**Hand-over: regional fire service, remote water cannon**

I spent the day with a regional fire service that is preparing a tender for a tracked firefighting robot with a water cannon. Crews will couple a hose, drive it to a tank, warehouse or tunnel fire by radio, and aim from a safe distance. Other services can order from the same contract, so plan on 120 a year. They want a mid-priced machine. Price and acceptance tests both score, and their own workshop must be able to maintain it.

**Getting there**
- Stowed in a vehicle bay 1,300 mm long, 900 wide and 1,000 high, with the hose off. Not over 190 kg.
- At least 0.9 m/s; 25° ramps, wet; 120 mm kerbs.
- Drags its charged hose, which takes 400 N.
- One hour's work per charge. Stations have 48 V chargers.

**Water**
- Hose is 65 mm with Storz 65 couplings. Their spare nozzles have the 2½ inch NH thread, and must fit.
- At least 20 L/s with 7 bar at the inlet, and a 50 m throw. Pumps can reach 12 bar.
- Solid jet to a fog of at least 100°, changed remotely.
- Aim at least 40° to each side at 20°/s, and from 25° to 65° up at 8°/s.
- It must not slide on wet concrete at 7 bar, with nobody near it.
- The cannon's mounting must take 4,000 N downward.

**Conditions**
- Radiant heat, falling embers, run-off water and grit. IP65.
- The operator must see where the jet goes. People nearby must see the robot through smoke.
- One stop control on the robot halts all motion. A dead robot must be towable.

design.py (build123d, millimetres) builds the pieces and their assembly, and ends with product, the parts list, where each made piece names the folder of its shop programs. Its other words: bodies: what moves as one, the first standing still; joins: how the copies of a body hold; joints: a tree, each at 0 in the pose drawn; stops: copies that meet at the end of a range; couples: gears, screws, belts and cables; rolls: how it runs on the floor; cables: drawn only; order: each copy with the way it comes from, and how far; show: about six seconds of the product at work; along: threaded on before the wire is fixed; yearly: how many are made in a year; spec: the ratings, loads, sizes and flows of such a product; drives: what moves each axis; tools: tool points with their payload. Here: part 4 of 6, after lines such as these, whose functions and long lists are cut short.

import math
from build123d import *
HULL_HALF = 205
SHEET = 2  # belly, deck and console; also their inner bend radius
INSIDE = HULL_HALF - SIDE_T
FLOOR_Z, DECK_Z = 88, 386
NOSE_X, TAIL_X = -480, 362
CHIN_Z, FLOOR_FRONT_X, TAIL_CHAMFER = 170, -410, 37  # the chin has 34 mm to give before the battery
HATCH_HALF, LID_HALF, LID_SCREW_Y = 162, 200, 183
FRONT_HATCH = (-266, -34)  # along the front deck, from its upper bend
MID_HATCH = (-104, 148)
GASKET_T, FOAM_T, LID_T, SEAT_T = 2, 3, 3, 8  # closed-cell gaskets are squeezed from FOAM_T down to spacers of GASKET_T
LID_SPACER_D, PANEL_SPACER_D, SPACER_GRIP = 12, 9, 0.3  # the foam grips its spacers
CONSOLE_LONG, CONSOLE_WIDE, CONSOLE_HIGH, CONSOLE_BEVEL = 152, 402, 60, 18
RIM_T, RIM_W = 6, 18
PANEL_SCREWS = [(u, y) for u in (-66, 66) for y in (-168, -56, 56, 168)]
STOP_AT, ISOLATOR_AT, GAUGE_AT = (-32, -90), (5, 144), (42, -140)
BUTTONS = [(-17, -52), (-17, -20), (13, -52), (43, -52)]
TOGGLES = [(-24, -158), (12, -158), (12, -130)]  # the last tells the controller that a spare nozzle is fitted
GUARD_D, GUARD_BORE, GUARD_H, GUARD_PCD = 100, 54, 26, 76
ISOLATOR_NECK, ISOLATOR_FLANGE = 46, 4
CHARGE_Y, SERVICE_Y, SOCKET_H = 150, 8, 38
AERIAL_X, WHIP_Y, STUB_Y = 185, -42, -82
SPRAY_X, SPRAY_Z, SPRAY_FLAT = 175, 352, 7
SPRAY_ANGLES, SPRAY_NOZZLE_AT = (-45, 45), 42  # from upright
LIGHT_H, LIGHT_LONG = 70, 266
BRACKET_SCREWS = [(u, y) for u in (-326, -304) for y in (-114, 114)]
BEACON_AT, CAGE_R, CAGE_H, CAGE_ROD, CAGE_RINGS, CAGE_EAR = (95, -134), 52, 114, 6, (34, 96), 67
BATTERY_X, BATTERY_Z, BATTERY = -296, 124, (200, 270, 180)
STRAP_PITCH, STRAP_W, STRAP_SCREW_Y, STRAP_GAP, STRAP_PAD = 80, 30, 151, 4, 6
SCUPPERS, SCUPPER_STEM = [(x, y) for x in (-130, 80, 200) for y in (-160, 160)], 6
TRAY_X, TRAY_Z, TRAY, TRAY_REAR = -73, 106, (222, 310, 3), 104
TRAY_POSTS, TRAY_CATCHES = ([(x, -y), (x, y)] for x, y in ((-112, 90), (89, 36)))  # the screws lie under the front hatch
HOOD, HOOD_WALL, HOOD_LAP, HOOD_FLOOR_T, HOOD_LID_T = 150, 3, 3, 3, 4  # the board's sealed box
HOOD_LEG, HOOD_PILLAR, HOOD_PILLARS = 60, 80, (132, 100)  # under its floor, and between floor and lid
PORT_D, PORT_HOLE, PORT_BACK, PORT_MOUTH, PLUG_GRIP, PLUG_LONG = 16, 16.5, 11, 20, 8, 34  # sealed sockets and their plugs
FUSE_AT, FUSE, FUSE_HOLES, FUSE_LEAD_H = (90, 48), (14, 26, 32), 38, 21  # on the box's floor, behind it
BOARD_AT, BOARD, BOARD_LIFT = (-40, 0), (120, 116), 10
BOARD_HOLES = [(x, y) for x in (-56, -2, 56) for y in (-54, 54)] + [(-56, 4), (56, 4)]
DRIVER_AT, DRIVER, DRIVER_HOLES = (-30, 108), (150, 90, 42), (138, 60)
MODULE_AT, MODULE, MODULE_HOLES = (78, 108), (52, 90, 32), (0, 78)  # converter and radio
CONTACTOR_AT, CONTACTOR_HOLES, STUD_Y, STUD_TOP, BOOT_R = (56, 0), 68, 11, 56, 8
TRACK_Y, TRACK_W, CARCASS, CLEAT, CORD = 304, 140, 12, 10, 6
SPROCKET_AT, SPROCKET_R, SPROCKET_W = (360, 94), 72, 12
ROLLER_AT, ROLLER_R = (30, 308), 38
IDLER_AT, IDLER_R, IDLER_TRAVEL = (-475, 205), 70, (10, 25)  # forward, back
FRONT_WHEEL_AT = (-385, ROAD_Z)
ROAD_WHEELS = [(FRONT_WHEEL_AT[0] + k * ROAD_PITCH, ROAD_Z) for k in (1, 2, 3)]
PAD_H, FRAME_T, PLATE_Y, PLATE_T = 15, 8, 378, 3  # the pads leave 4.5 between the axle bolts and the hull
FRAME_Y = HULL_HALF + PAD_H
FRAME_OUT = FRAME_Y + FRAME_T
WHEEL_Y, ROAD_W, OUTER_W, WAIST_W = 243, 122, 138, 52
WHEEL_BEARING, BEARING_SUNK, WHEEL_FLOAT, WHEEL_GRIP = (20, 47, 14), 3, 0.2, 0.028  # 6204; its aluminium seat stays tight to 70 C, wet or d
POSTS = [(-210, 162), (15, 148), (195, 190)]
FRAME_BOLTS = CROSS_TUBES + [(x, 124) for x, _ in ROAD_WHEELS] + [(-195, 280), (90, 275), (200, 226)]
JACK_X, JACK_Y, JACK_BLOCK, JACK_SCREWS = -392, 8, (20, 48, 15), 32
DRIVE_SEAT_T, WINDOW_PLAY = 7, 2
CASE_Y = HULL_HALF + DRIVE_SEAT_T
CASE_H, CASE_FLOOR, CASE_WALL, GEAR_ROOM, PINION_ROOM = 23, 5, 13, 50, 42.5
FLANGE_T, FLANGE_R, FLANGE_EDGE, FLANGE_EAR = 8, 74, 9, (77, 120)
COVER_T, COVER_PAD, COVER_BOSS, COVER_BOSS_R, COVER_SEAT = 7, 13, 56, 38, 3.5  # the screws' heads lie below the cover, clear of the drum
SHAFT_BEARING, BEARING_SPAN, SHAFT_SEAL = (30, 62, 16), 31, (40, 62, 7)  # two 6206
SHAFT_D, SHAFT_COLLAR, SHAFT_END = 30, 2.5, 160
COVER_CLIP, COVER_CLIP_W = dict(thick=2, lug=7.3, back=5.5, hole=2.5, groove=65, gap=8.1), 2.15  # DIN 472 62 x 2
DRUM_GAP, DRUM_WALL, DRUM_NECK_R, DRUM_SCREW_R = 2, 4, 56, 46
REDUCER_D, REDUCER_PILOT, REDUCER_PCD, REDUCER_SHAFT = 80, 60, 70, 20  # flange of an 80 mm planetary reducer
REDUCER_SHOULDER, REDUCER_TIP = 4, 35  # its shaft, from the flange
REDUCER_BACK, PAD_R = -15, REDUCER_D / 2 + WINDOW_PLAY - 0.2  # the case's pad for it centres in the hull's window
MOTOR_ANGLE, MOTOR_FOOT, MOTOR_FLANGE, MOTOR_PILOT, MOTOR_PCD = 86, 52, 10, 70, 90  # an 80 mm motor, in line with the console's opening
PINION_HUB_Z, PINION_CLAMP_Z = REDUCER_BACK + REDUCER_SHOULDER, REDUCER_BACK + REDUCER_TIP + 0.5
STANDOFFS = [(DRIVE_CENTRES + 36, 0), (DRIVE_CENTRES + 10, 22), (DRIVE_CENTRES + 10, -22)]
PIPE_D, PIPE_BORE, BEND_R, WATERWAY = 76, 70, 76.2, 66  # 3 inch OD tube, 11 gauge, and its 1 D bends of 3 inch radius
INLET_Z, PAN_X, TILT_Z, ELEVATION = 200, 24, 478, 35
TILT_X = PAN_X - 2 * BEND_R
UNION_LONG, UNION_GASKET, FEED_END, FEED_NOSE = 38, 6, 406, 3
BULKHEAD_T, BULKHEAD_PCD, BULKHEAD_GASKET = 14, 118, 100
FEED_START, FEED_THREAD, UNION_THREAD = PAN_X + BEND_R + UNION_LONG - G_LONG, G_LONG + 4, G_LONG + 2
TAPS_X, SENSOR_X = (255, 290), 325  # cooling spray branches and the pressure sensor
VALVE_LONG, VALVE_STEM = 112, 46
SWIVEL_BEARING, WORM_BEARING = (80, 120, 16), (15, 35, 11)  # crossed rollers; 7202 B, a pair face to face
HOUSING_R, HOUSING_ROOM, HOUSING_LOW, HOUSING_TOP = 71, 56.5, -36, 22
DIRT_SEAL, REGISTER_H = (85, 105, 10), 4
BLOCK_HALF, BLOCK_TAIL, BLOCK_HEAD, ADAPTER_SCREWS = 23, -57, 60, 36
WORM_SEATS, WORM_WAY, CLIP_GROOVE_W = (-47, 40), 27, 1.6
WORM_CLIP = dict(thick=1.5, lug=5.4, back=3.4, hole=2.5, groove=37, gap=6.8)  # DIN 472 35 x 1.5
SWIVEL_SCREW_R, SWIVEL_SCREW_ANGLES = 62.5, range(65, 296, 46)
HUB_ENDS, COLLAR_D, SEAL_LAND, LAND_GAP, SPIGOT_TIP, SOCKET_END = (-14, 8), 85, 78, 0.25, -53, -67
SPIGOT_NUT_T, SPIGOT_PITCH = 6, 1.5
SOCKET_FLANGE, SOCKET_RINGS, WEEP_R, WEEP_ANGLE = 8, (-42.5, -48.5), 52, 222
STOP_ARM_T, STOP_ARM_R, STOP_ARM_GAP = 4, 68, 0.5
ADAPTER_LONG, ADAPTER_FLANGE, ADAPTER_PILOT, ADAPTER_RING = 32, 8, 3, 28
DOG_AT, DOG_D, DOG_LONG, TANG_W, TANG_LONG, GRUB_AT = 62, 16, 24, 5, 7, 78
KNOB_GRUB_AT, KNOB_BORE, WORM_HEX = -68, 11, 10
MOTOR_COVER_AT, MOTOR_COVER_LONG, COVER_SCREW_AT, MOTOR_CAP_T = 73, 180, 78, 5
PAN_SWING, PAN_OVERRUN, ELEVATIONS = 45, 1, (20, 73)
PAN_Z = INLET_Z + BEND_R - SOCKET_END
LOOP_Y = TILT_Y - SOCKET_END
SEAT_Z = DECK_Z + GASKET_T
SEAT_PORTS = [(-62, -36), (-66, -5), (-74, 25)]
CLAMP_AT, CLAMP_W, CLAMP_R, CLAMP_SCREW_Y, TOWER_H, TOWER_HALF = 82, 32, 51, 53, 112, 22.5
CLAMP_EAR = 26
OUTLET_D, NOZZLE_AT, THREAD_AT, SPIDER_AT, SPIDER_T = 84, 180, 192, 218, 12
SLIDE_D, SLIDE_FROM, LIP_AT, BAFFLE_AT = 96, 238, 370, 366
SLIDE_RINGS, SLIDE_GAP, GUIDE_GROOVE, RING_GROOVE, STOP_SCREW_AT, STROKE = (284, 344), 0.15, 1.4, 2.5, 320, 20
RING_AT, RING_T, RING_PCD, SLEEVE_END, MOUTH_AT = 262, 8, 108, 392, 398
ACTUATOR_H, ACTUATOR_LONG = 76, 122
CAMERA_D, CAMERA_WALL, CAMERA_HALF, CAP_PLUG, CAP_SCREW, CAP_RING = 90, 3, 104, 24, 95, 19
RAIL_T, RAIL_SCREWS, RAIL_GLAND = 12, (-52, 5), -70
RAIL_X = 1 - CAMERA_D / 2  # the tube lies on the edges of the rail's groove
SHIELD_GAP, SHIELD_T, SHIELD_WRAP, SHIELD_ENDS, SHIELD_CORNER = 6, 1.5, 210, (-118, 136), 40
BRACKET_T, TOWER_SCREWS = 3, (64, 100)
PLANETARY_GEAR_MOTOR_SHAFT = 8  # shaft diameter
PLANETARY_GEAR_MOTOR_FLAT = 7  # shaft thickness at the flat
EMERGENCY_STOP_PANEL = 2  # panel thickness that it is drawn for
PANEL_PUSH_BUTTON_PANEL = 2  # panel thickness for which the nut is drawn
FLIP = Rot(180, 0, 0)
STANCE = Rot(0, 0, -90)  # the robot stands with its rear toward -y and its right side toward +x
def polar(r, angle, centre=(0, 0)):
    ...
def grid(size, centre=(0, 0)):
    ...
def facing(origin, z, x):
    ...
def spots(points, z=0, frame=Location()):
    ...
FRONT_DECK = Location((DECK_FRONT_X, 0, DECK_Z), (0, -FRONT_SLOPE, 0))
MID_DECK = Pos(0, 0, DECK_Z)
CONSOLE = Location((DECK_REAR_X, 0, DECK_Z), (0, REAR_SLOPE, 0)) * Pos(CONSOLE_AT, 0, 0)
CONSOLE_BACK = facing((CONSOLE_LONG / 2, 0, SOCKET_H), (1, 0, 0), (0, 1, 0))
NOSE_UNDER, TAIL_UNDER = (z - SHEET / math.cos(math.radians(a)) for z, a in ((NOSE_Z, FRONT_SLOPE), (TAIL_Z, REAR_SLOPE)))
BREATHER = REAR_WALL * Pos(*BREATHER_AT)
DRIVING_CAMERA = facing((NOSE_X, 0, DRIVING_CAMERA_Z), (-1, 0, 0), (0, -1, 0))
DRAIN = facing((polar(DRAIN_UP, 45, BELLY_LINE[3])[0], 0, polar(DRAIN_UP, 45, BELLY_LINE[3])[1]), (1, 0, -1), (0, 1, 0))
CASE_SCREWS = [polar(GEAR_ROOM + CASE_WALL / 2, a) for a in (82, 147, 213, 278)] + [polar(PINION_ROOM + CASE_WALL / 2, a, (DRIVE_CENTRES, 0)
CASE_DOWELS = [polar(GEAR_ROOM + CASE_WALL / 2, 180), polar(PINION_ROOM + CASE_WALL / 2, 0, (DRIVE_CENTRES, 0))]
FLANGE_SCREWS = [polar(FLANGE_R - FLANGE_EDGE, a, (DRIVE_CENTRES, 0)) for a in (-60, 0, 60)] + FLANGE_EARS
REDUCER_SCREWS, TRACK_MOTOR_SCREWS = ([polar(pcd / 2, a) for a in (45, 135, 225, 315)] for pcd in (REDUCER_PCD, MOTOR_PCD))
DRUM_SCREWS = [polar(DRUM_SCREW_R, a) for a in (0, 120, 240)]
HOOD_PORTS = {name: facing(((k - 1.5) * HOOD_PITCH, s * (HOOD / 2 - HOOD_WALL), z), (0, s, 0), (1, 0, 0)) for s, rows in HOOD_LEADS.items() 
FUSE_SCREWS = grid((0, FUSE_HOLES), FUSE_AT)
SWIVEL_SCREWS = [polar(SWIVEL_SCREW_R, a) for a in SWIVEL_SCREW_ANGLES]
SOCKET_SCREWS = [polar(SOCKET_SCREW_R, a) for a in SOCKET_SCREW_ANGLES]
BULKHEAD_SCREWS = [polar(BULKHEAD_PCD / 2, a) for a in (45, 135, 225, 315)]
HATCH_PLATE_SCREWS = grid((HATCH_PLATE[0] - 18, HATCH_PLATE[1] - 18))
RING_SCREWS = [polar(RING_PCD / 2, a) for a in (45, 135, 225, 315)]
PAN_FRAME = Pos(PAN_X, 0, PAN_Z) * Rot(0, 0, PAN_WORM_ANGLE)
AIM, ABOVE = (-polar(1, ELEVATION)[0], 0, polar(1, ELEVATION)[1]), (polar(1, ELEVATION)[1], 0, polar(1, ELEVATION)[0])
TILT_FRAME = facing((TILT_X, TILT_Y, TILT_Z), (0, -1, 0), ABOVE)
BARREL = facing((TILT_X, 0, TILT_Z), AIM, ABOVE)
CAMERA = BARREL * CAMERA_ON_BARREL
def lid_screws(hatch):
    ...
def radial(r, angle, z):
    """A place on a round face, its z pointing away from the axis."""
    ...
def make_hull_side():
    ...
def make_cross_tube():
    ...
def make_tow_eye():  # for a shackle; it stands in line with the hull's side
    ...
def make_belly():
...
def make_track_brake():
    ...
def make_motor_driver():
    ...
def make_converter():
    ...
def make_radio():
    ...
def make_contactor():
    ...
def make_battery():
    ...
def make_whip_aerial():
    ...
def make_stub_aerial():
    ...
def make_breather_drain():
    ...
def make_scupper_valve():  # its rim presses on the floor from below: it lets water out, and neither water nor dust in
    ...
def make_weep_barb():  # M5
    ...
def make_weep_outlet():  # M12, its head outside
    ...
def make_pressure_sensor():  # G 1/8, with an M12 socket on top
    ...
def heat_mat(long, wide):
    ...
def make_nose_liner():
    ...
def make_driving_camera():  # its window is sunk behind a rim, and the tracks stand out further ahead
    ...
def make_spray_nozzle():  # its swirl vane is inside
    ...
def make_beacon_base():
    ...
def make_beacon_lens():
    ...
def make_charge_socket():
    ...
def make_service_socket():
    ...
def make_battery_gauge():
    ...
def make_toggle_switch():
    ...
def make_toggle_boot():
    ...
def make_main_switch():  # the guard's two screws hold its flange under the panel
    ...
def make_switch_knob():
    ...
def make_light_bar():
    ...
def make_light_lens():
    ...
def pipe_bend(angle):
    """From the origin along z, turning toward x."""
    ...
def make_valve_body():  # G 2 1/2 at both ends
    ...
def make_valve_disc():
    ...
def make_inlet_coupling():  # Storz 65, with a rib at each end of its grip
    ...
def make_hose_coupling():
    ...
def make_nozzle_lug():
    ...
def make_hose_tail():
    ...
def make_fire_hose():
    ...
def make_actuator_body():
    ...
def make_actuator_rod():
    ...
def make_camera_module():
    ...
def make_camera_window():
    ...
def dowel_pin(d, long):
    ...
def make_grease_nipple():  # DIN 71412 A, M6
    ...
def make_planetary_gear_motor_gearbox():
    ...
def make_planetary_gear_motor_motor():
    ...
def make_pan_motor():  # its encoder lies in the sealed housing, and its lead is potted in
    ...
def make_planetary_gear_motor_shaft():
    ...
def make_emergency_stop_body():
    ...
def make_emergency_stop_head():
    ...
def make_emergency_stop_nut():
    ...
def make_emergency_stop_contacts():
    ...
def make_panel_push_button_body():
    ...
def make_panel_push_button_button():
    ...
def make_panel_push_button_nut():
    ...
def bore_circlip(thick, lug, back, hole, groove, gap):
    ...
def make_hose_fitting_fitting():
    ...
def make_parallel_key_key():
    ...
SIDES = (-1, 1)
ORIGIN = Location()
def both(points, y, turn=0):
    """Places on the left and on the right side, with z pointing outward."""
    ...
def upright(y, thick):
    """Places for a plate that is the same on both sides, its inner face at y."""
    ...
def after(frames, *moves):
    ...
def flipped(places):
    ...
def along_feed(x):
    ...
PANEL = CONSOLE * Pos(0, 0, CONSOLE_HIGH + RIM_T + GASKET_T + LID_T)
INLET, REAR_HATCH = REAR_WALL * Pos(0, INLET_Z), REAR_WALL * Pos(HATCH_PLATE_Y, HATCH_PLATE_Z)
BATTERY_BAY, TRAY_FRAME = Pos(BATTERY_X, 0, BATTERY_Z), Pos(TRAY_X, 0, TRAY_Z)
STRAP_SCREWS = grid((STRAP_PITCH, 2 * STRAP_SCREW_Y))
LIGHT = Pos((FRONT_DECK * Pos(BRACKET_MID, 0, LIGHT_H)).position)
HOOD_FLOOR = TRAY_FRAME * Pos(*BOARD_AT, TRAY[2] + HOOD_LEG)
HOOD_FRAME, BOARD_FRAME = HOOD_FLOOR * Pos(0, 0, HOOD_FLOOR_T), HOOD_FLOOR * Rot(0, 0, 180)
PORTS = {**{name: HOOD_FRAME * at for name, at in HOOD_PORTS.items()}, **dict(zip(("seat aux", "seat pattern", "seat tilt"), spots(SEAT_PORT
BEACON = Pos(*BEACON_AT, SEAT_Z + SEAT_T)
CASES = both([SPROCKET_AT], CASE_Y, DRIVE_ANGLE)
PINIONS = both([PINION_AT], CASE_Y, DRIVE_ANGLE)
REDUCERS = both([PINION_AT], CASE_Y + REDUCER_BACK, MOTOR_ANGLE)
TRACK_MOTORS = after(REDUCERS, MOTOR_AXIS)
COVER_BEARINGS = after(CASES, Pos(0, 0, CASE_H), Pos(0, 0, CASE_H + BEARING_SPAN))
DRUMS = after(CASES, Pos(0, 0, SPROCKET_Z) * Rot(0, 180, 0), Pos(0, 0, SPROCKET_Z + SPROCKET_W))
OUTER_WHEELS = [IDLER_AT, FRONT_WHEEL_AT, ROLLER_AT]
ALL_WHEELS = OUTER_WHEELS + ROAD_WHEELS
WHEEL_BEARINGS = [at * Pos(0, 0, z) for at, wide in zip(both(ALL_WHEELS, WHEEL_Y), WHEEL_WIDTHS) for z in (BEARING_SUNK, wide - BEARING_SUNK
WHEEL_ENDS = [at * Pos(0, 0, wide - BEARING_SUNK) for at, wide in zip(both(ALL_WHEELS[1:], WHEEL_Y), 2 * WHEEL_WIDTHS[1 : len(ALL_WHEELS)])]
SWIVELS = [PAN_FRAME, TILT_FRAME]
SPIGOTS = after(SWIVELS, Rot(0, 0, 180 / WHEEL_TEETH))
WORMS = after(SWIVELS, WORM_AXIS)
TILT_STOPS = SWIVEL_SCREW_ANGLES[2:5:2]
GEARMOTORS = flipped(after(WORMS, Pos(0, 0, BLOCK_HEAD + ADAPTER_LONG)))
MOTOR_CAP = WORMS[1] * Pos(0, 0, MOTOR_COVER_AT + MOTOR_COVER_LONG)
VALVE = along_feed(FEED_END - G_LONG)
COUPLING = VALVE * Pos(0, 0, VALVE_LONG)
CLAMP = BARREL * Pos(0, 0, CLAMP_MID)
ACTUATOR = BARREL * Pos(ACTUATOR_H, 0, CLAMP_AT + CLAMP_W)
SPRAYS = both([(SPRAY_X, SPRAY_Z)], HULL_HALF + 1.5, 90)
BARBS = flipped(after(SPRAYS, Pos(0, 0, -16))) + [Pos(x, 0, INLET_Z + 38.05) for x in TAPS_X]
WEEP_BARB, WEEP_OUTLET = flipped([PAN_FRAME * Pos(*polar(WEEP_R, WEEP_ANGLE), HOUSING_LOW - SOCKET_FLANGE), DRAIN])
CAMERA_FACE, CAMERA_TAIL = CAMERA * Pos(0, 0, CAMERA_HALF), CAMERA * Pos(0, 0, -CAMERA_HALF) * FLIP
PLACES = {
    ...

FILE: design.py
    "Deck": [ORIGIN],
    "Console front": [CONSOLE * Rot(0, 0, 180)],
    "Console back": [CONSOLE],
    "Console rim": [CONSOLE * Pos(0, 0, CONSOLE_HIGH)],
    "Frame pad": both(FRAME_BOLTS, HULL_HALF),
    "Drive seat": upright(HULL_HALF, DRIVE_SEAT_T),
    "Battery tray": [BATTERY_BAY],
    "Battery stop": [facing((BATTERY_X + end, 0, FLOOR_Z + SHEET), (s, 0, 0), (0, s, 0)) for s, end in zip(SIDES, BAY_ENDS)],
    "Tray post": spots(TRAY_POSTS, -POST_H, TRAY_FRAME),
    "Tray catch": spots(TRAY_CATCHES, -POST_H, TRAY_FRAME),
    "Scupper guard": spots(SCUPPERS, FLOOR_Z),
    "Deck nut": flipped(spots(lid_screws(FRONT_HATCH) + BRACKET_SCREWS, -SHEET, FRONT_DECK) + spots(lid_screws(MID_HATCH), -SHEET, MID_DECK)),
    "Strap nut": flipped(spots(STRAP_SCREWS, -SHEET, BATTERY_BAY)),
    "Wall nut": flipped(spots(BULKHEAD_SCREWS, -SHEET, INLET) + spots(HATCH_PLATE_SCREWS, -SHEET, REAR_HATCH)),
    "Front gasket": [FRONT_DECK],
    "Lid spacer": spots(lid_screws(FRONT_HATCH), 0, FRONT_DECK) + spots(lid_screws(MID_HATCH), 0, MID_DECK),
    "Front lid": [FRONT_DECK * Pos(0, 0, GASKET_T)],
    "Lid liner": [FRONT_DECK * Pos(sum(FRONT_HATCH) / 2, 0, GASKET_T) * FLIP],
    "Nose liner": [facing((NOSE_X + SHEET, 0, (CHIN_Z + NOSE_UNDER) / 2), (1, 0, 0), (0, 1, 0))],
    "Lid screw": spots(lid_screws(FRONT_HATCH), GASKET_T + LID_T, FRONT_DECK),
    "Rear gasket": [REAR_HATCH],
    "Panel spacer": spots(HATCH_PLATE_SCREWS, 0, REAR_HATCH) + spots(PANEL_SCREWS, -LID_T - GASKET_T, PANEL),
    "Rear cover": [REAR_HATCH * Pos(0, 0, GASKET_T)],
    "Rear cover screw": spots(HATCH_PLATE_SCREWS, GASKET_T + LID_T, REAR_HATCH),
    "Panel gasket": [CONSOLE * Pos(0, 0, CONSOLE_HIGH + RIM_T)],
    "Control panel": [PANEL * Pos(0, 0, -LID_T)],
    "Panel screw": spots(PANEL_SCREWS, 0, PANEL),
    "Switch guard": spots([ISOLATOR_AT], 0, PANEL),
    "Guard screw": flipped(spots(grid((GUARD_PCD, 0), ISOLATOR_AT), -LID_T - ISOLATOR_FLANGE, PANEL)),
    "Main switch": spots([ISOLATOR_AT], 0, PANEL),
    "Switch knob": spots([ISOLATOR_AT], 0, PANEL),
    "Stop button": spots([STOP_AT], 0, PANEL),
    "Stop button head": spots([STOP_AT], 0, PANEL),
    "Stop button nut": spots([STOP_AT], EMERGENCY_STOP_PANEL - LID_T, PANEL),
    "Stop button contacts": spots([STOP_AT], 0, PANEL),
    "Push button": spots(BUTTONS, 0, PANEL),
    "Push button cap": spots(BUTTONS, 0, PANEL),
    "Push button nut": spots(BUTTONS, PANEL_PUSH_BUTTON_PANEL - LID_T, PANEL),
    "Toggle switch": spots(TOGGLES, 0, PANEL),
    "Toggle boot": spots(TOGGLES, 0, PANEL),
    "Battery gauge": spots([GAUGE_AT], 0, PANEL),
    "Charge socket": [CONSOLE * CONSOLE_BACK * Pos(CHARGE_Y, 0)],
    "Charge socket nut": [CONSOLE * CONSOLE_BACK * Pos(CHARGE_Y, 0, -SHEET) * FLIP],
    "Service socket": [CONSOLE * CONSOLE_BACK * Pos(SERVICE_Y, 0)],
    "Service socket nut": [CONSOLE * CONSOLE_BACK * Pos(SERVICE_Y, 0, -SHEET) * FLIP],
    "Whip aerial": [Pos(AERIAL_X, WHIP_Y, DECK_Z)],
    "Stub aerial": [Pos(AERIAL_X, STUB_Y, DECK_Z)],
    "Breather drain": [BREATHER],
    "Driving camera": [DRIVING_CAMERA],
    "Weep outlet": [WEEP_OUTLET],
    "Scupper valve": flipped(spots(SCUPPERS, FLOOR_Z)),
    "Panel nut": flipped([Pos(AERIAL_X, y, DECK_Z - SHEET) for y in (WHIP_Y, STUB_Y)] + [PANEL * Pos(*GAUGE_AT, -LID_T)] + after([BREATHER, DRAIN, DRIVING_CAMERA], Pos(0, 0, -SHEET))),
    "Gland": [MOTOR_CAP * Pos(*MOTOR_SOCKET[:2], MOTOR_CAP_T), CAMERA * radial(RAIL_T - RAIL_X, 180, RAIL_GLAND)],
    "Lead socket": list(PORTS.values()),
    "Lead socket nut": [port * Pos(0, 0, wall) for port, wall in zip(PORTS.values(), [HOOD_WALL] * len(HOOD_PORTS) + [SEAT_T] * len(SEAT_PORTS) + [SHEET])],
    "Lead plug": after(PORTS.values(), Pos(0, 0, PORT_MOUTH)),
    "Light bracket": [FRONT_DECK * Pos(BRACKET_MID, s * BRACKET_SCREWS[-1][1]) * Rot(0, 0, 90 - 90 * s) for s in SIDES],
    "Bracket screw": spots(BRACKET_SCREWS, 3, FRONT_DECK),
    "Light bar": [LIGHT],
    "Light lens": [LIGHT],
    "Light screw": [LIGHT * facing((0, s * (LIGHT_LONG / 2 + 3), 0), (0, s, 0), (1, 0, 0)) for s in SIDES],
    "Spray head": SPRAYS,
    "Spray nozzle": after(SPRAYS, *[radial(12, a, SPRAY_NOZZLE_AT) for a in SPRAY_ANGLES]),
    "Spray head seal": after(SPRAYS, Pos(0, 0, -1.5)),
    "Spray head nut": flipped(both([(SPRAY_X, SPRAY_Z)], INSIDE)),
    "Hose barb": BARBS,
    "Hose clamp": after(BARBS, Pos(0, 0, 12)),
    "Battery": [BATTERY_BAY],
    "Battery strap": spots(grid((STRAP_PITCH, 0)), 0, BATTERY_BAY),
    "Strap pad": spots(grid((STRAP_PITCH, 0)), BATTERY[2] - (STRAP_PAD - STRAP_GAP) / 2, BATTERY_BAY),
    "Strap screw": spots(STRAP_SCREWS, 2, BATTERY_BAY),
    "Electronics tray": [TRAY_FRAME],
    "Tray nut": flipped(spots(DRIVER_SCREWS + MODULE_SCREWS + HOOD_FEET, 0, TRAY_FRAME) + spots(FUSE_SCREWS, 0, HOOD_FLOOR)),
    "Tray screw": spots(TRAY_POSTS, TRAY[2], TRAY_FRAME),
    "Board standoff": spots(BOARD_HOLES, 0, BOARD_FRAME),
    "Controller board": [BOARD_FRAME * Pos(0, 0, BOARD_LIFT)],
    "Board screw": spots(BOARD_HOLES, BOARD_LIFT + 1.6, BOARD_FRAME),
    "Board hood": [HOOD_FRAME],
    "Hood floor": [HOOD_FLOOR],
    "Hood leg": spots(HOOD_FEET, TRAY[2], TRAY_FRAME),
    "Hood pillar": spots(grid(HOOD_PILLARS), 0, HOOD_FRAME),
    "Hood gasket": [HOOD_FRAME * Pos(0, 0, HOOD_PILLAR - GASKET_T)],
    "Hood lid": [HOOD_FRAME * Pos(0, 0, HOOD_PILLAR)],
    "Hood screw": spots(grid(HOOD_PILLARS), HOOD_PILLAR + HOOD_LID_T, HOOD_FRAME),
    "Fuse holder": spots([FUSE_AT], 0, HOOD_FRAME),

    "Motor driver": spots([(DRIVER_AT[0], s * DRIVER_AT[1]) for s in SIDES], TRAY[2], TRAY_FRAME),
    "Converter": spots([(MODULE_AT[0], -MODULE_AT[1])], TRAY[2], TRAY_FRAME),
    "Radio": spots([MODULE_AT], TRAY[2], TRAY_FRAME),
    "Contactor": spots([CONTACTOR_AT], TRAY[2], TRAY_FRAME),
    "Module screw": spots(DRIVER_SCREWS + MODULE_SCREWS, TRAY[2] + 3, TRAY_FRAME) + spots(FUSE_SCREWS, 3, HOOD_FRAME),
    "Track reducer": REDUCERS,
    "Track motor": TRACK_MOTORS,
    "Track brake": TRACK_MOTORS,
    "Track motor screw": after(TRACK_MOTORS, *spots(TRACK_MOTOR_SCREWS, MOTOR_FOOT + MOTOR_FLANGE)),
    "Reducer shaft": after(PINIONS, Pos(0, 0, REDUCER_BACK)),
    "Pinion key": after(PINIONS, radial(REDUCER_SHAFT / 2 - 3.5, 0, REDUCER_BACK + (REDUCER_SHOULDER + REDUCER_TIP) / 2)),
    "Pinion": PINIONS,
    "Pinion washer": after(PINIONS, Pos(0, 0, PINION_CLAMP_Z)),
    "Pinion screw": after(PINIONS, Pos(0, 0, PINION_CLAMP_Z + 2)),
    "Gear case": CASES,
    "Reducer screw": after(REDUCERS, *spots(REDUCER_SCREWS, CASE_FLOOR - 6 - REDUCER_BACK)),
    "Flange screw": after(CASES, *spots(FLANGE_SCREWS, FLANGE_T)),
    "Case dowel": after(CASES, *spots(CASE_DOWELS, CASE_H - 8)),
    "Sprocket shaft": CASES,
    "Gear key": after(CASES, Pos(SHAFT_D / 2 - 4, 0, GEAR_KEY[0])),
    "Sprocket key": after(CASES, Pos(SHAFT_D / 2 - 4, 0, SPROCKET_KEY[0])),
    "Final gear": CASES,
    "Case cover": after(CASES, Pos(0, 0, CASE_H)),
    "Cover bearing": COVER_BEARINGS,
    "Cover bearing inner": COVER_BEARINGS,
    "Bearing spacer": after(CASES, Pos(0, 0, CASE_H + SHAFT_BEARING[2])),
    "Cover circlip": after(CASES, Pos(0, 0, CASE_H + BEARING_SPAN - COVER_CLIP["thick"] - 0.05)),
    "Shaft seal": flipped(after(CASES, Pos(0, 0, CASE_H + COVER_BOSS))),
    "Case screw": after(CASES, *spots(CASE_SCREWS, CASE_H + COVER_SEAT)),
    "Seal sleeve": after(CASES, Pos(0, 0, SLEEVE_Z)),
    "Shaft ring": after(CASES, Pos(0, 0, SLEEVE_Z + 1.35)),
    "Sprocket": after(CASES, Pos(0, 0, SPROCKET_Z)),
    "Shaft spacer": after(CASES, Pos(0, 0, SPROCKET_Z + SPROCKET_W)),
    "Track drum": DRUMS,
    "Drum screw": after(DRUMS, *spots(DRUM_SCREWS, DRUM_WALL)),
    "Shaft washer": after(CASES, Pos(0, 0, SHAFT_END)),
    "Shaft bolt": after(CASES, Pos(0, 0, SHAFT_END + 4)),
    "Track frame": upright(FRAME_Y, FRAME_T),
    "Frame washer": both(FRAME_BOLTS, FRAME_OUT),
    "Frame bolt": both(FRAME_BOLTS, FRAME_OUT + 2),
    "Frame post": both(POSTS, FRAME_OUT),
    "Post bolt": flipped(both(POSTS, FRAME_Y)),
    "Idler axle": both([IDLER_AT], FRAME_OUT),
    "Idler nut": both([IDLER_AT], FRAME_Y),
    "Idler washer": both([IDLER_AT], FRAME_OUT + IDLER_AXLE_LONG),
    "Idler bolt": both([IDLER_AT], FRAME_OUT + IDLER_AXLE_LONG + 4),
    "Outer axle": both([FRONT_WHEEL_AT, ROLLER_AT], FRAME_OUT),
    "Road axle": both(ROAD_WHEELS, FRAME_OUT),
    "Axle washer": flipped(both(ALL_WHEELS[1:], FRAME_Y)),
    "Axle bolt": flipped(both(ALL_WHEELS[1:], FRAME_Y - 3)),
    "Tension block": both([(JACK_X, IDLER_AT[1])], FRAME_OUT),
    "Block screw": flipped(both(grid((0, JACK_SCREWS), (JACK_X, IDLER_AT[1])), FRAME_Y)),
    "Jack nut": [facing((JACK_X + JACK_BLOCK[0] / 2, s * (FRAME_OUT + JACK_Y), IDLER_AT[1]), (1, 0, 0), (0, 0, 1)) for s in SIDES],
    "Jack screw": [facing((IDLER_AT[0] + 19.5 + 100, s * (FRAME_OUT + JACK_Y), IDLER_AT[1]), (1, 0, 0), (0, 0, 1)) for s in SIDES],
    "Idler": both([IDLER_AT], WHEEL_Y),
    "Front wheel": both([FRONT_WHEEL_AT], WHEEL_Y),
    "Top roller": both([ROLLER_AT], WHEEL_Y),
    "Road wheel": both(ROAD_WHEELS, WHEEL_Y),
    "Wheel bearing": WHEEL_BEARINGS,
    "Wheel bearing inner": WHEEL_BEARINGS,
    "Outer spacer": both(OUTER_WHEELS, WHEEL_Y + BEARING_SUNK + WHEEL_BEARING[2]),
    "Road spacer": both(ROAD_WHEELS, WHEEL_Y + BEARING_SUNK + WHEEL_BEARING[2]),
    "Wheel washer": WHEEL_ENDS,
    "Wheel bolt": after(WHEEL_ENDS, Pos(0, 0, 2)),
    "Track": upright(TRACK_Y, 0),
    "Plate standoff": after(CASES, *spots(STANDOFFS, CASE_H + COVER_PAD)),
    "Side plate": upright(PLATE_Y, PLATE_T),
    "Plate rib": upright(PLATE_Y + PLATE_T, PLATE_T),
    "Plate washer": both(POSTS[1:], PLATE_Y + PLATE_T),
    "Front plate washer": both(POSTS[:1], PLATE_Y + PLATE_T),
    "Plate bolt": both(POSTS, PLATE_Y + PLATE_T + 2.5),
    "Plate screw": after(CASES, *spots(STANDOFFS, PLATE_Y + PLATE_T - CASE_Y)),
    "Seat gasket": [MID_DECK],
    "Monitor seat": [Pos(0, 0, SEAT_Z)],
    "Seat screw": spots(lid_screws(MID_HATCH), SEAT_Z + SEAT_T),
    "Beacon base": [BEACON],
    "Beacon lens": [BEACON],
    "Cage base": [BEACON],
    "Lower hoop": [BEACON * Rot(0, 0, 45)],
    "Upper hoop": [BEACON * Rot(0, 0, 135)],
    "Cage ring": [BEACON * Pos(0, 0, z) * Rot(0, 0, 135) for z in CAGE_RINGS],
    "Cage screw": spots(grid((2 * CAGE_EAR, 0)), 3, BEACON),
    "Pan pedestal": [PAN_FRAME * Pos(0, 0, HOUSING_TOP)],
    "Pedestal seal": [Pos(PAN_X, 0, SEAT_Z + SEAT_T) * FLIP],
    "Pedestal screw": spots(SWIVEL_SCREWS, SEAT_Z + SEAT_T - PAN_Z, PAN_FRAME),
    "Worm housing": SWIVELS,
    "Housing seal": [TILT_FRAME * Pos(0, 0, HOUSING_TOP) * FLIP],
    "Tilt stop screw": spots([polar(SWIVEL_SCREW_R, a) for a in TILT_STOPS], HOUSING_TOP, TILT_FRAME),
    "Swivel socket": SWIVELS,
    "Socket screw": flipped(after(SWIVELS, *spots(SOCKET_SCREWS, HOUSING_LOW - SOCKET_FLANGE))),
    "Socket seal": after(SWIVELS, *[Pos(0, 0, z) for z in SOCKET_RINGS]),
    "Weep barb": [WEEP_BARB],
    "Pan spigot": SPIGOTS[:1],
    "Tilt spigot": SPIGOTS[1:],
    "Stop arm": [PAN_FRAME * Pos(0, 0, SEAT_Z + SEAT_T + STOP_ARM_GAP - PAN_Z), TILT_FRAME * Pos(0, 0, HOUSING_TOP + STOP_ARM_GAP) * Rot(0, 0, (sum(TILT_STOPS) + sum(ELEVATIONS)) / 2 - ELEVATION)],
    "Swivel bearing": after(SWIVELS, Pos(0, 0, BEARING_Z)),
    "Swivel bearing inner": after(SWIVELS, Pos(0, 0, BEARING_Z)),
    "Wheel key": after(SPIGOTS, Pos(SWIVEL_BEARING[0] / 2 - 3.5, 0, sum(HUB_ENDS) / 2)),
    "Worm wheel": SPIGOTS,
    "Spigot nut": after(SPIGOTS, Pos(0, 0, BEARING_Z - SPIGOT_NUT_T)),
    "Worm": WORMS,
    "Worm bearing": after(WORMS, *[Pos(0, 0, z) for z in WORM_SEATS]),
    "Worm bearing inner": after(WORMS, *[Pos(0, 0, z) for z in WORM_SEATS]),
    "Worm circlip": after(WORMS, *[Pos(0, 0, z + 0.05) for z in CLIP_GROOVES]),
    "Grease nipple": after(SWIVELS, NIPPLE),
    "Motor adapter": after(WORMS, Pos(0, 0, BLOCK_HEAD)),
    "Adapter screw": after(WORMS, *spots(grid((ADAPTER_SCREWS, ADAPTER_SCREWS)), BLOCK_HEAD + ADAPTER_FLANGE)),
    "Pan gearbox": GEARMOTORS[:1],
    "Pan motor": GEARMOTORS[:1],
    "Pan motor shaft": GEARMOTORS[:1],
    "Tilt gearbox": GEARMOTORS[1:],
    "Tilt motor": GEARMOTORS[1:],
    "Tilt motor shaft": GEARMOTORS[1:],
    "Gearbox screw": flipped(after(WORMS, *spots(MOTOR_SCREWS, BLOCK_HEAD + 9))),
    "Motor dog": after(WORMS, Pos(0, 0, DOG_AT)),
    "Worm set screw": after(WORMS, radial(PLANETARY_GEAR_MOTOR_FLAT - PLANETARY_GEAR_MOTOR_SHAFT / 2 + 5, 0, GRUB_AT)),
    "Motor cover": [WORMS[1] * Pos(0, 0, MOTOR_COVER_AT)],
    "Motor cap": [MOTOR_CAP],
    "Motor cover seal": [WORMS[1] * Pos(0, 0, BLOCK_HEAD + ADAPTER_RING)],
    "Motor cover screw": [WORMS[1] * radial(24.15, a, COVER_SCREW_AT) for a in (90, 270)],
    "Hand knob": [WORMS[1] * Pos(0, 0, KNOB_GRUB_AT)],
    "Knob set screw": [WORMS[1] * radial(14.98, 0, KNOB_GRUB_AT)],
    "Elbow": [facing((PAN_X, 0, INLET_Z + BEND_R), (0, 0, -1), (1, 0, 0)), facing((PAN_X, 0, TILT_Z - BEND_R), (0, 0, 1), (0, 1, 0)), facing((TILT_X, BEND_R, TILT_Z), (0, -1, 0), AIM)],
    "Loop pipe": [facing((PAN_X, BEND_R, TILT_Z), (0, 1, 0), (1, 0, 0))],
    "Return bend": [facing((PAN_X, LOOP_Y, TILT_Z), (0, 1, 0), (-1, 0, 0))],
    "Pipe union": [along_feed(PAN_X + BEND_R)],
    "Union gasket": [along_feed(FEED_START - UNION_GASKET)],
    "Feed pipe": [along_feed(FEED_START)],
    "Pressure sensor": [Pos(SENSOR_X, 0, INLET_Z + 38.05)],
    "Bulkhead gasket": [INLET],
    "Bulkhead ring": [INLET],
    "Pinch screw": [INLET * PINCH],
    "Bulkhead washer": spots(BULKHEAD_SCREWS, BULKHEAD_T, INLET),
    "Bulkhead screw": spots(BULKHEAD_SCREWS, BULKHEAD_T + 2, INLET),
    "Valve body": [VALVE],
    "Valve disc": [VALVE * Pos(0, 0, VALVE_STEM)],
    "Inlet coupling": [COUPLING],
    "Hose coupling": [COUPLING],
    "Hose tail": [COUPLING],
    "Fire hose": [COUPLING],
    "Hose binding": [COUPLING * Pos(0, 0, z) for z in (158, 180, 202)],
    "Outlet": [BARREL],
    "Outlet seal": [BARREL * Pos(0, 0, NOZZLE_AT + 5.65)],
    "Nozzle body": [BARREL],
    "Nozzle lug": after([BARREL], *NOZZLE_LUGS),
    "Grip ring": [BARREL * Pos(0, 0, NOZZLE_AT + 6)],
    "Sleeve seal": [BARREL * Pos(0, 0, SLIDE_RINGS[1])],
    "Sleeve guide ring": [BARREL * Pos(0, 0, SLIDE_RINGS[0] - 1.95)],
    "Spider": [BARREL * Pos(0, 0, SPIDER_AT)],
    "Baffle stem": [BARREL],
    "Stem nut": [BARREL * Pos(0, 0, SPIDER_AT) * FLIP],
    "Baffle": [BARREL],
    "Pattern sleeve": [BARREL],
    "Bumper": [BARREL],
    "Actuator ring": [BARREL * Pos(0, 0, RING_AT)],
    "Ring screw": flipped(spots(RING_SCREWS, RING_AT, BARREL)),
    "Sleeve stop": [BARREL * radial(SLIDE_D / 2 + 12.5, 180, STOP_SCREW_AT)],
    "Clamp saddle": [CLAMP],
    "Clamp cap": [CLAMP * Rot(0, 0, 180)],
    "Clamp screw": [CLAMP * facing((-CLAMP_EAR, s * CLAMP_SCREW_Y, 0), (-1, 0, 0), (0, 0, 1)) for s in SIDES],
    "Actuator body": [ACTUATOR],
    "Actuator rod": [ACTUATOR],
    "Actuator screw": [BARREL * Pos(ACTUATOR_H, 0, CLAMP_AT) * FLIP],
    "Rod screw": [BARREL * Pos(ACTUATOR_H, 0, SLEEVE_AT)],
    "Camera cheek": after([CAMERA], *upright(TOWER_HALF, BRACKET_T)),
    "Tower screw": after([CAMERA], *BRACKET_SCREW_PLACES),
    "Camera rail": [CAMERA],
    "Rail screw": [CAMERA * at * Pos(0, 0, BRACKET_T) for at in RAIL_SCREW_PLACES],
    "Camera tube": [CAMERA],
    "Camera back": [CAMERA_TAIL],
    "Camera front": [CAMERA_FACE],
    "Camera seal": after([CAMERA_FACE, CAMERA_TAIL], Pos(0, 0, -CAP_RING)),
    "Camera grommet": [CAMERA * radial(CAMERA_D / 2 - 4, 180, RAIL_GLAND)],
    "Camera window": [CAMERA_FACE * Pos(0, 0, 10)],
    "Camera module": [CAMERA_FACE * Pos(0, 0, -CAP_PLUG)],
    "Camera module screw": flipped(spots(grid((0, 54)), -CAP_PLUG - 2, CAMERA_FACE)),
    "Camera foot screw": [CAMERA * radial(RAIL_T - RAIL_X, 180, z) for z in (-CAP_SCREW, CAP_SCREW)],
    "Shield spacer": [CAMERA * radial(CAMERA_D / 2, 0, z) for z in (-CAP_SCREW, CAP_SCREW)],
    "Sun shield": [CAMERA],
    "Shield screw": [CAMERA * radial(SHIELD_R + SHIELD_T, 0, z) for z in (-CAP_SCREW, CAP_SCREW)],
}


def copies(piece, shape):
    return [STANCE * place * shape for place in PLACES[piece]]


if __name__ == "__main__":
    assembly = Compound(children=[
        *copies("Belly", make_belly()),  # Belly
        *copies("Hull side", make_hull_side()),  # Hull side
        *copies("Cross tube", make_cross_tube()),  # Cross tube
        *copies("Tow eye", make_tow_eye()),  # Tow eye
        *copies("Deck", make_deck()),  # Deck
        *copies("Console front", make_console_front()),  # Console front
        *copies("Console back", make_console_back()),  # Console back
        *copies("Console rim", make_console_rim()),  # Console rim
        *copies("Frame pad", make_frame_pad()),  # Frame pad
        *copies("Drive seat", make_drive_seat()),  # Drive seat
        *copies("Battery tray", make_battery_tray()),  # Battery tray
        *copies("Battery stop", make_battery_stop()),  # Battery stop
        *copies("Tray post", make_tray_post()),  # Tray post
        *copies("Tray catch", make_tray_catch()),  # Tray catch
        *copies("Scupper guard", make_scupper_guard()),  # Scupper guard
        *copies("Deck nut", blind_nut(6, 8.7, 11, 13)),  # Deck nut
        *copies("Strap nut", clinch_nut(6, 8.7, 11, 4)),  # Strap nut
        *copies("Wall nut", blind_nut(5, 6.4, 8.7, 11)),  # Wall nut
        *copies("Front gasket", make_front_gasket()),  # Front gasket
        *copies("Lid spacer", sleeve(6.4, LID_SPACER_D, GASKET_T)),  # Lid spacer
        *copies("Front lid", make_front_lid()),  # Front lid
        *copies("Lid liner", heat_mat(FRONT_HATCH[1] - FRONT_HATCH[0] - 10, 2 * HATCH_HALF - 10)),  # Lid liner
        *copies("Nose liner", make_nose_liner()),  # Nose liner
        *copies("Lid screw", button_screw(6, 16)),  # Lid screw
        *copies("Rear gasket", make_rear_gasket()),  # Rear gasket
        *copies("Panel spacer", sleeve(5.3, PANEL_SPACER_D, GASKET_T)),  # Panel spacer
        *copies("Rear cover", make_rear_cover()),  # Rear cover
        *copies("Rear cover screw", button_screw(5, 12)),  # Rear cover screw
        *copies("Panel gasket", make_panel_gasket()),  # Panel gasket
        *copies("Control panel", make_control_panel()),  # Control panel
        *copies("Panel screw", button_screw(5, 12)),  # Panel screw
        *copies("Switch guard", make_switch_guard()),  # Switch guard
        *copies("Guard screw", button_screw(5, 16)),  # Guard screw
        *copies("Main switch", make_main_switch()),  # Main switch
        *copies("Switch knob", make_switch_knob()),  # Switch knob
        *copies("Stop button", make_emergency_stop_body()),  # Stop button
        *copies("Stop button head", make_emergency_stop_head()),  # Stop button head
        *copies("Stop button nut", make_emergency_stop_nut()),  # Stop button nut
        *copies("Stop button contacts", make_emergency_stop_contacts()),  # Stop button contacts
        *copies("Push button", make_panel_push_button_body()),  # Push button
        *copies("Push button cap", make_panel_push_button_button()),  # Push button cap
        *copies("Push button nut", make_panel_push_button_nut()),  # Push button nut
        *copies("Toggle switch", make_toggle_switch()),  # Toggle switch
        *copies("Toggle boot", make_toggle_boot()),  # Toggle boot
        *copies("Battery gauge", make_battery_gauge()),  # Battery gauge
        *copies("Charge socket", make_charge_socket()),  # Charge socket
        *copies("Charge socket nut", nut(24, 30, 5)),  # Charge socket nut
        *copies("Service socket", make_service_socket()),  # Service socket
        *copies("Service socket nut", nut(16, 20, 4)),  # Service socket nut
        *copies("Whip aerial", make_whip_aerial()),  # Whip aerial
        *copies("Stub aerial", make_stub_aerial()),  # Stub aerial
        *copies("Breather drain", make_breather_drain()),  # Breather drain
        *copies("Driving camera", make_driving_camera()),  # Driving camera
        *copies("Weep outlet", make_weep_outlet()),  # Weep outlet
        *copies("Scupper valve", make_scupper_valve()),  # Scupper valve
        *copies("Panel nut", nut(12, 15, 4)),  # Panel nut
        *copies("Gland", make_gland()),  # Gland
        *copies("Lead socket", make_lead_socket()),  # Lead socket
        *copies("Lead socket nut", nut(PORT_D, 19, 3)),  # Lead socket nut
        *copies("Lead plug", make_lead_plug()),  # Lead plug
        *copies("Light bracket", make_light_bracket()),  # Light bracket
        *copies("Bracket screw", button_screw(6, 12)),  # Bracket screw
        *copies("Light bar", make_light_bar()),  # Light bar
        *copies("Light lens", make_light_lens()),  # Light lens
        *copies("Light screw", button_screw(8, 16)),  # Light screw
        *copies("Spray head", make_spray_head()),  # Spray head
        *copies("Spray nozzle", make_spray_nozzle()),  # Spray nozzle
        *copies("Spray head seal", sleeve(16.7, 24, 1.5)),  # Spray head seal
        *copies("Spray head nut", nut(16, 24, 8)),  # Spray head nut
        *copies("Hose barb", make_hose_fitting_fitting()),  # Hose barb
        *copies("Hose clamp", sleeve(12, 13.2, 7)),  # Hose clamp
        *copies("Battery", make_battery()),  # Battery
        *copies("Battery strap", make_battery_strap()),  # Battery strap
        *copies("Strap pad", make_strap_pad()),  # Strap pad
        *copies("Strap screw", button_screw(6, 10)),  # Strap screw
        *copies("Electronics tray", make_electronics_tray()),  # Electronics tray
        *copies("Tray nut", clinch_nut(4, 5.4, 7.9, 2)),  # Tray nut
        *copies("Tray screw", cap_screw(5, 12)),  # Tray screw
        *copies("Board standoff", make_board_standoff()),  # Board standoff
        *copies("Controller board", make_controller_board()),  # Controller board
        *copies("Board screw", cap_screw(3, 6)),  # Board screw
        *copies("Board hood", make_board_hood()),  # Board hood
        *copies("Hood floor", make_hood_floor()),  # Hood floor
        *copies("Hood leg", standoff(4, 8, HOOD_LEG)),  # Hood leg
        *copies("Hood pillar", standoff(4, 7, HOOD_PILLAR)),  # Hood pillar
        *copies("Hood gasket", make_hood_gasket()),  # Hood gasket
        *copies("Hood lid", make_hood_lid()),  # Hood lid
        *copies("Hood screw", button_screw(4, 12)),  # Hood screw
        *copies("Fuse holder", make_fuse_holder()),  # Fuse holder
        *copies("Motor driver", make_motor_driver()),  # Motor driver
        *copies("Converter", make_converter()),  # Converter
        *copies("Radio", make_radio()),  # Radio
        *copies("Contactor", make_contactor()),  # Contactor
        *copies("Module screw", cap_screw(4, 10)),  # Module screw
        *copies("Track reducer", make_track_reducer()),  # Track reducer
        *copies("Track motor", make_track_motor()),  # Track motor
        *copies("Track brake", make_track_brake()),  # Track brake
        *copies("Track motor screw", cap_screw(5, 20)),  # Track motor screw
        *copies("Reducer shaft", make_reducer_shaft()),  # Reducer shaft
        *copies("Pinion key", make_parallel_key_key()),  # Pinion key
        *copies("Pinion", make_pinion()),  # Pinion
        *copies("Pinion washer", sleeve(6.4, 25, 2)),  # Pinion washer
        *copies("Pinion screw", cap_screw(6, 16)),  # Pinion screw
        *copies("Gear case", make_gear_case()),  # Gear case
        *copies("Reducer screw", cap_screw(6, 25)),  # Reducer screw
        *copies("Flange screw", cap_screw(8, 16)),  # Flange screw
        *copies("Case dowel", dowel_pin(5, 14)),  # Case dowel
        *copies("Sprocket shaft", make_sprocket_shaft()),  # Sprocket shaft
        *copies("Gear key", square_key(8, 7, GEAR_KEY[1])),  # Gear key
        *copies("Sprocket key", square_key(8, 7, SPROCKET_KEY[1])),  # Sprocket key
        *copies("Final gear", make_final_gear()),  # Final gear
        *copies("Case cover", make_case_cover()),  # Case cover
        *copies("Cover bearing", outer_ring(*SHAFT_BEARING)),  # Cover bearing
        *copies("Cover bearing inner", inner_ring(*SHAFT_BEARING)),  # Cover bearing inner
        *copies("Bearing spacer", make_bearing_spacer()),  # Bearing spacer
        *copies("Cover circlip", bore_circlip(**COVER_CLIP)),  # Cover circlip
        *copies("Shaft seal", shaft_seal(*SHAFT_SEAL)),  # Shaft seal
        *copies("Case screw", button_screw(6, 16)),  # Case screw
        *copies("Seal sleeve", make_seal_sleeve()),  # Seal sleeve
        *copies("Shaft ring", o_ring(30, 2)),  # Shaft ring
        *copies("Sprocket", make_sprocket()),  # Sprocket
        *copies("Shaft spacer", make_shaft_spacer()),  # Shaft spacer
        *copies("Track drum", make_track_drum()),  # Track drum
        *copies("Drum screw", cap_screw(6, 12)),  # Drum screw
        *copies("Shaft washer", sleeve(13.5, 44, 4)),  # Shaft washer
        *copies("Shaft bolt", hex_bolt(12, 25)),  # Shaft bolt
        *copies("Track frame", make_track_frame()),  # Track frame
        *copies("Frame washer", sleeve(10.5, 20, 2)),  # Frame washer
        *copies("Frame bolt", hex_bolt(10, 25)),  # Frame bolt
        *copies("Frame post", make_frame_post()),  # Frame post
        *copies("Post bolt", hex_bolt(10, 25)),  # Post bolt
        *copies("Idler axle", make_idler_axle()),  # Idler axle
        *copies("Idler nut", make_idler_nut()),  # Idler nut
        *copies("Idler washer", sleeve(10.5, 25, 4)),  # Idler washer
        *copies("Idler bolt", hex_bolt(10, 170)),  # Idler bolt
        *copies("Outer axle", make_outer_axle()),  # Outer axle
        *copies("Road axle", make_road_axle()),  # Road axle
        *copies("Axle washer", sleeve(13, 37, 3)),  # Axle washer
        *copies("Axle bolt", hex_bolt(12, 25)),  # Axle bolt
        *copies("Tension block", make_tension_block()),  # Tension block
        *copies("Block screw", cap_screw(6, 20)),  # Block screw
        *copies("Jack nut", nut(8, 13, 6.8)),  # Jack nut
        *copies("Jack screw", cap_screw(8, 100)),  # Jack screw
        *copies("Idler", make_idler()),  # Idler
        *copies("Front wheel", make_front_wheel()),  # Front wheel
        *copies("Top roller", make_top_roller()),  # Top roller
        *copies("Road wheel", make_road_wheel()),  # Road wheel
        *copies("Wheel bearing", outer_ring(*WHEEL_BEARING)),  # Wheel bearing
        *copies("Wheel bearing inner", inner_ring(*WHEEL_BEARING)),  # Wheel bearing inner
        *copies("Outer spacer", make_outer_spacer()),  # Outer spacer
        *copies("Road spacer", make_road_spacer()),  # Road spacer
        *copies("Wheel washer", sleeve(8.4, 24, 2)),  # Wheel washer
        *copies("Wheel bolt", hex_bolt(8, 16)),  # Wheel bolt
        *copies("Track", make_track()),  # Track
        *copies("Plate standoff", standoff(6, 10, STANDOFF_LONG)),  # Plate standoff
        *copies("Side plate", make_side_plate()),  # Side plate
        *copies("Plate rib", make_plate_rib()),  # Plate rib
        *copies("Plate washer", sleeve(10.5, 30, 2.5)),  # Plate washer
        *copies("Front plate washer", sleeve(10.5, 40, 2.5)),  # Front plate washer
        *copies("Plate bolt", hex_bolt(10, 25)),  # Plate bolt
        *copies("Plate screw", button_screw(6, 16)),  # Plate screw
        *copies("Seat gasket", make_seat_gasket()),  # Seat gasket
        *copies("Monitor seat", make_monitor_seat()),  # Monitor seat
        *copies("Seat screw", button_screw(6, 20)),  # Seat screw
        *copies("Beacon base", make_beacon_base()),  # Beacon base
        *copies("Beacon lens", make_beacon_lens()),  # Beacon lens
        *copies("Cage base", make_cage_base()),  # Cage base
        *copies("Lower hoop", make_lower_hoop()),  # Lower hoop
        *copies("Upper hoop", make_upper_hoop()),  # Upper hoop

        *copies("Cage ring", make_cage_ring()),  # Cage ring
        *copies("Cage screw", button_screw(5, 10)),  # Cage screw
        *copies("Pan pedestal", make_pan_pedestal()),  # Pan pedestal
        *copies("Pedestal seal", shaft_seal(*DIRT_SEAL)),  # Pedestal seal
        *copies("Pedestal screw", cap_screw(6, 45)),  # Pedestal screw
        *copies("Worm housing", make_worm_housing()),  # Worm housing
        *copies("Housing seal", shaft_seal(*DIRT_SEAL)),  # Housing seal
        *copies("Tilt stop screw", cap_screw(6, 12)),  # Tilt stop screw
        *copies("Swivel socket", make_swivel_socket()),  # Swivel socket
        *copies("Socket screw", cap_screw(5, 20)),  # Socket screw
        *copies("Socket seal", o_ring(77, 3)),  # Socket seal
        *copies("Weep barb", make_weep_barb()),  # Weep barb
        *copies("Pan spigot", make_pan_spigot()),  # Pan spigot
        *copies("Tilt spigot", make_tilt_spigot()),  # Tilt spigot
        *copies("Stop arm", make_stop_arm()),  # Stop arm
        *copies("Swivel bearing", outer_ring(*SWIVEL_BEARING)),  # Swivel bearing
        *copies("Swivel bearing inner", inner_ring(*SWIVEL_BEARING)),  # Swivel bearing inner
        *copies("Wheel key", parallel_key(6, 6, KEY_LONG)),  # Wheel key
        *copies("Worm wheel", make_worm_wheel()),  # Worm wheel
        *copies("Spigot nut", make_spigot_nut()),  # Spigot nut
        *copies("Worm", make_worm()),  # Worm
        *copies("Worm bearing", outer_ring(*WORM_BEARING)),  # Worm bearing
        *copies("Worm bearing inner", inner_ring(*WORM_BEARING)),  # Worm bearing inner
        *copies("Worm circlip", bore_circlip(**WORM_CLIP)),  # Worm circlip
        *copies("Grease nipple", make_grease_nipple()),  # Grease nipple
        *copies("Motor adapter", make_motor_adapter()),  # Motor adapter
        *copies("Adapter screw", cap_screw(4, 16)),  # Adapter screw
        *copies("Pan gearbox", make_planetary_gear_motor_gearbox()),  # Pan gearbox
        *copies("Pan motor", make_pan_motor()),  # Pan motor
        *copies("Pan motor shaft", make_planetary_gear_motor_shaft()),  # Pan motor shaft
        *copies("Tilt gearbox", make_planetary_gear_motor_gearbox()),  # Tilt gearbox
        *copies("Tilt motor", make_planetary_gear_motor_motor()),  # Tilt motor
        *copies("Tilt motor shaft", make_planetary_gear_motor_shaft()),  # Tilt motor shaft
        *copies("Gearbox screw", cap_screw(4, 30)),  # Gearbox screw
        *copies("Motor dog", make_motor_dog()),  # Motor dog
        *copies("Worm set screw", set_screw(4, 5)),  # Worm set screw
        *copies("Motor cover", make_motor_cover()),  # Motor cover
        *copies("Motor cap", make_motor_cap()),  # Motor cap
        *copies("Motor cover seal", o_ring(41, 1.5)),  # Motor cover seal
        *copies("Motor cover screw", button_screw(3, 8)),  # Motor cover screw
        *copies("Hand knob", make_hand_knob()),  # Hand knob
        *copies("Knob set screw", set_screw(5, 10)),  # Knob set screw
        *copies("Elbow", pipe_bend(90)),  # Elbow
        *copies("Loop pipe", make_loop_pipe()),  # Loop pipe
        *copies("Return bend", pipe_bend(180)),  # Return bend
        *copies("Pipe union", make_pipe_union()),  # Pipe union
        *copies("Union gasket", sleeve(WATERWAY, 75, UNION_GASKET + 1)),  # Union gasket
        *copies("Feed pipe", make_feed_pipe()),  # Feed pipe
        *copies("Pressure sensor", make_pressure_sensor()),  # Pressure sensor
        *copies("Bulkhead gasket", make_bulkhead_gasket()),  # Bulkhead gasket
        *copies("Bulkhead ring", make_bulkhead_ring()),  # Bulkhead ring
        *copies("Pinch screw", cap_screw(6, 30)),  # Pinch screw
        *copies("Bulkhead washer", sleeve(5.3, 15, 2)),  # Bulkhead washer
        *copies("Bulkhead screw", button_screw(5, 25)),  # Bulkhead screw
        *copies("Valve body", make_valve_body()),  # Valve body
        *copies("Valve disc", make_valve_disc()),  # Valve disc
        *copies("Inlet coupling", make_inlet_coupling()),  # Inlet coupling
        *copies("Hose coupling", make_hose_coupling()),  # Hose coupling
        *copies("Hose tail", make_hose_tail()),  # Hose tail
        *copies("Fire hose", make_fire_hose()),  # Fire hose
        *copies("Hose binding", sleeve(72, 76, 8)),  # Hose binding
        *copies("Outlet", make_outlet()),  # Outlet
        *copies("Outlet seal", o_ring(80, 2.5)),  # Outlet seal
        *copies("Nozzle body", make_nozzle_body()),  # Nozzle body
        *copies("Nozzle lug", make_nozzle_lug()),  # Nozzle lug
        *copies("Grip ring", o_ring(98, 5)),  # Grip ring
        *copies("Sleeve seal", o_ring(91, 3)),  # Sleeve seal
        *copies("Sleeve guide ring", sleeve(SLIDE_D - 2 * GUIDE_GROOVE, SLIDE_D + 2 * SLIDE_GAP - 0.1, 3.9)),  # Sleeve guide ring
        *copies("Spider", make_spider()),  # Spider
        *copies("Baffle stem", make_baffle_stem()),  # Baffle stem
        *copies("Stem nut", make_lock_nut()),  # Stem nut
        *copies("Baffle", make_baffle()),  # Baffle
        *copies("Pattern sleeve", make_pattern_sleeve()),  # Pattern sleeve
        *copies("Bumper", make_bumper()),  # Bumper
        *copies("Actuator ring", make_actuator_ring()),  # Actuator ring
        *copies("Ring screw", button_screw(4, 16)),  # Ring screw
        *copies("Sleeve stop", set_screw(6, 16)),  # Sleeve stop
        *copies("Clamp saddle", make_clamp_saddle()),  # Clamp saddle
        *copies("Clamp cap", make_clamp_cap()),  # Clamp cap
        *copies("Clamp screw", cap_screw(6, 45)),  # Clamp screw
        *copies("Actuator body", make_actuator_body()),  # Actuator body
        *copies("Actuator rod", make_actuator_rod()),  # Actuator rod
        *copies("Actuator screw", cap_screw(6, 40)),  # Actuator screw
        *copies("Rod screw", button_screw(6, 20)),  # Rod screw
        *copies("Camera cheek", make_camera_cheek()),  # Camera cheek
        *copies("Tower screw", button_screw(6, 12)),  # Tower screw
        *copies("Camera rail", make_camera_rail()),  # Camera rail
        *copies("Rail screw", button_screw(5, 12)),  # Rail screw
        *copies("Camera tube", make_camera_tube()),  # Camera tube
        *copies("Camera back", make_camera_back()),  # Camera back
        *copies("Camera front", make_camera_front()),  # Camera front
        *copies("Camera seal", o_ring(81, 2)),  # Camera seal
        *copies("Camera grommet", sleeve(6, 12.4, 7)),  # Camera grommet
        *copies("Camera window", make_camera_window()),  # Camera window
        *copies("Camera module", make_camera_module()),  # Camera module
        *copies("Camera module screw", cap_screw(3, 8)),  # Camera module screw
        *copies("Camera foot screw", button_screw(5, 25)),  # Camera foot screw
        *copies("Shield spacer", sleeve(5.3, 8, SHIELD_GAP - 0.15)),  # Shield spacer
        *copies("Sun shield", make_sun_shield()),  # Sun shield
        *copies("Shield screw", button_screw(5, 20)),  # Shield screw
    ])

STEEL, HULL_STEEL, AXLE_STEEL, GEAR_STEEL, SS = "mild steel S235", "structural steel S355", "alloy steel 42CrMo4", "case-hardening steel 16MnCr5", "stainless steel 304"
ALU, ALU_SHEET, FOAM = "aluminium 6061-T6", "aluminium 5052-H32", "foam"  # closed-cell EPDM
BLACK, WHITE, BLACK_ANODISED, BRIGHT = "#17181a paint", "white paint", "#1b1c1f anodised aluminium", "aluminium"
INOX, ZINC, PLASTIC, RUBBER = "stainless steel", "zinc steel", "black plastic", "black rubber"
TRACK_DRIVE = "brushless gear motor 48 V 750 W, right-angle, 20:1, 150 rpm, 44 N m, IP67, with Hall sensors and 24 V spring brake, motor on four screws, shaft 20 x 35 for 3 kN radial"
PAN_MOTOR = "planetary gear motor 42 mm, 24 V, 240 rpm, 1.5 N m, multi-turn absolute encoder, with potted lead, IP67"
TILT_MOTOR = "planetary gear motor 42 mm, 24 V, 110 rpm, 2.7 N m, multi-turn absolute encoder"
PATTERN_DRIVE = "tubular linear actuator 24 V, 400 N, 5 mm/s, stroke 20, self-locking, with end switches, IP67"
BEARING_6206 = "ball bearing 6206-2RS, 30 x 62 x 16"
CROSSED_ROLLERS, BEARING_7202 = "sealed crossed roller bearing 80 x 120 x 16, split outer ring, 42.1 kN", "stainless angular contact ball bearing S7202 B-2RS, 15 x 35 x 11"
RACE_STEEL = "stainless steel 440C"
INLET_VALVE = "butterfly valve DN65, 2 1/2 inch BSP female, 16 bar, with notched knob"
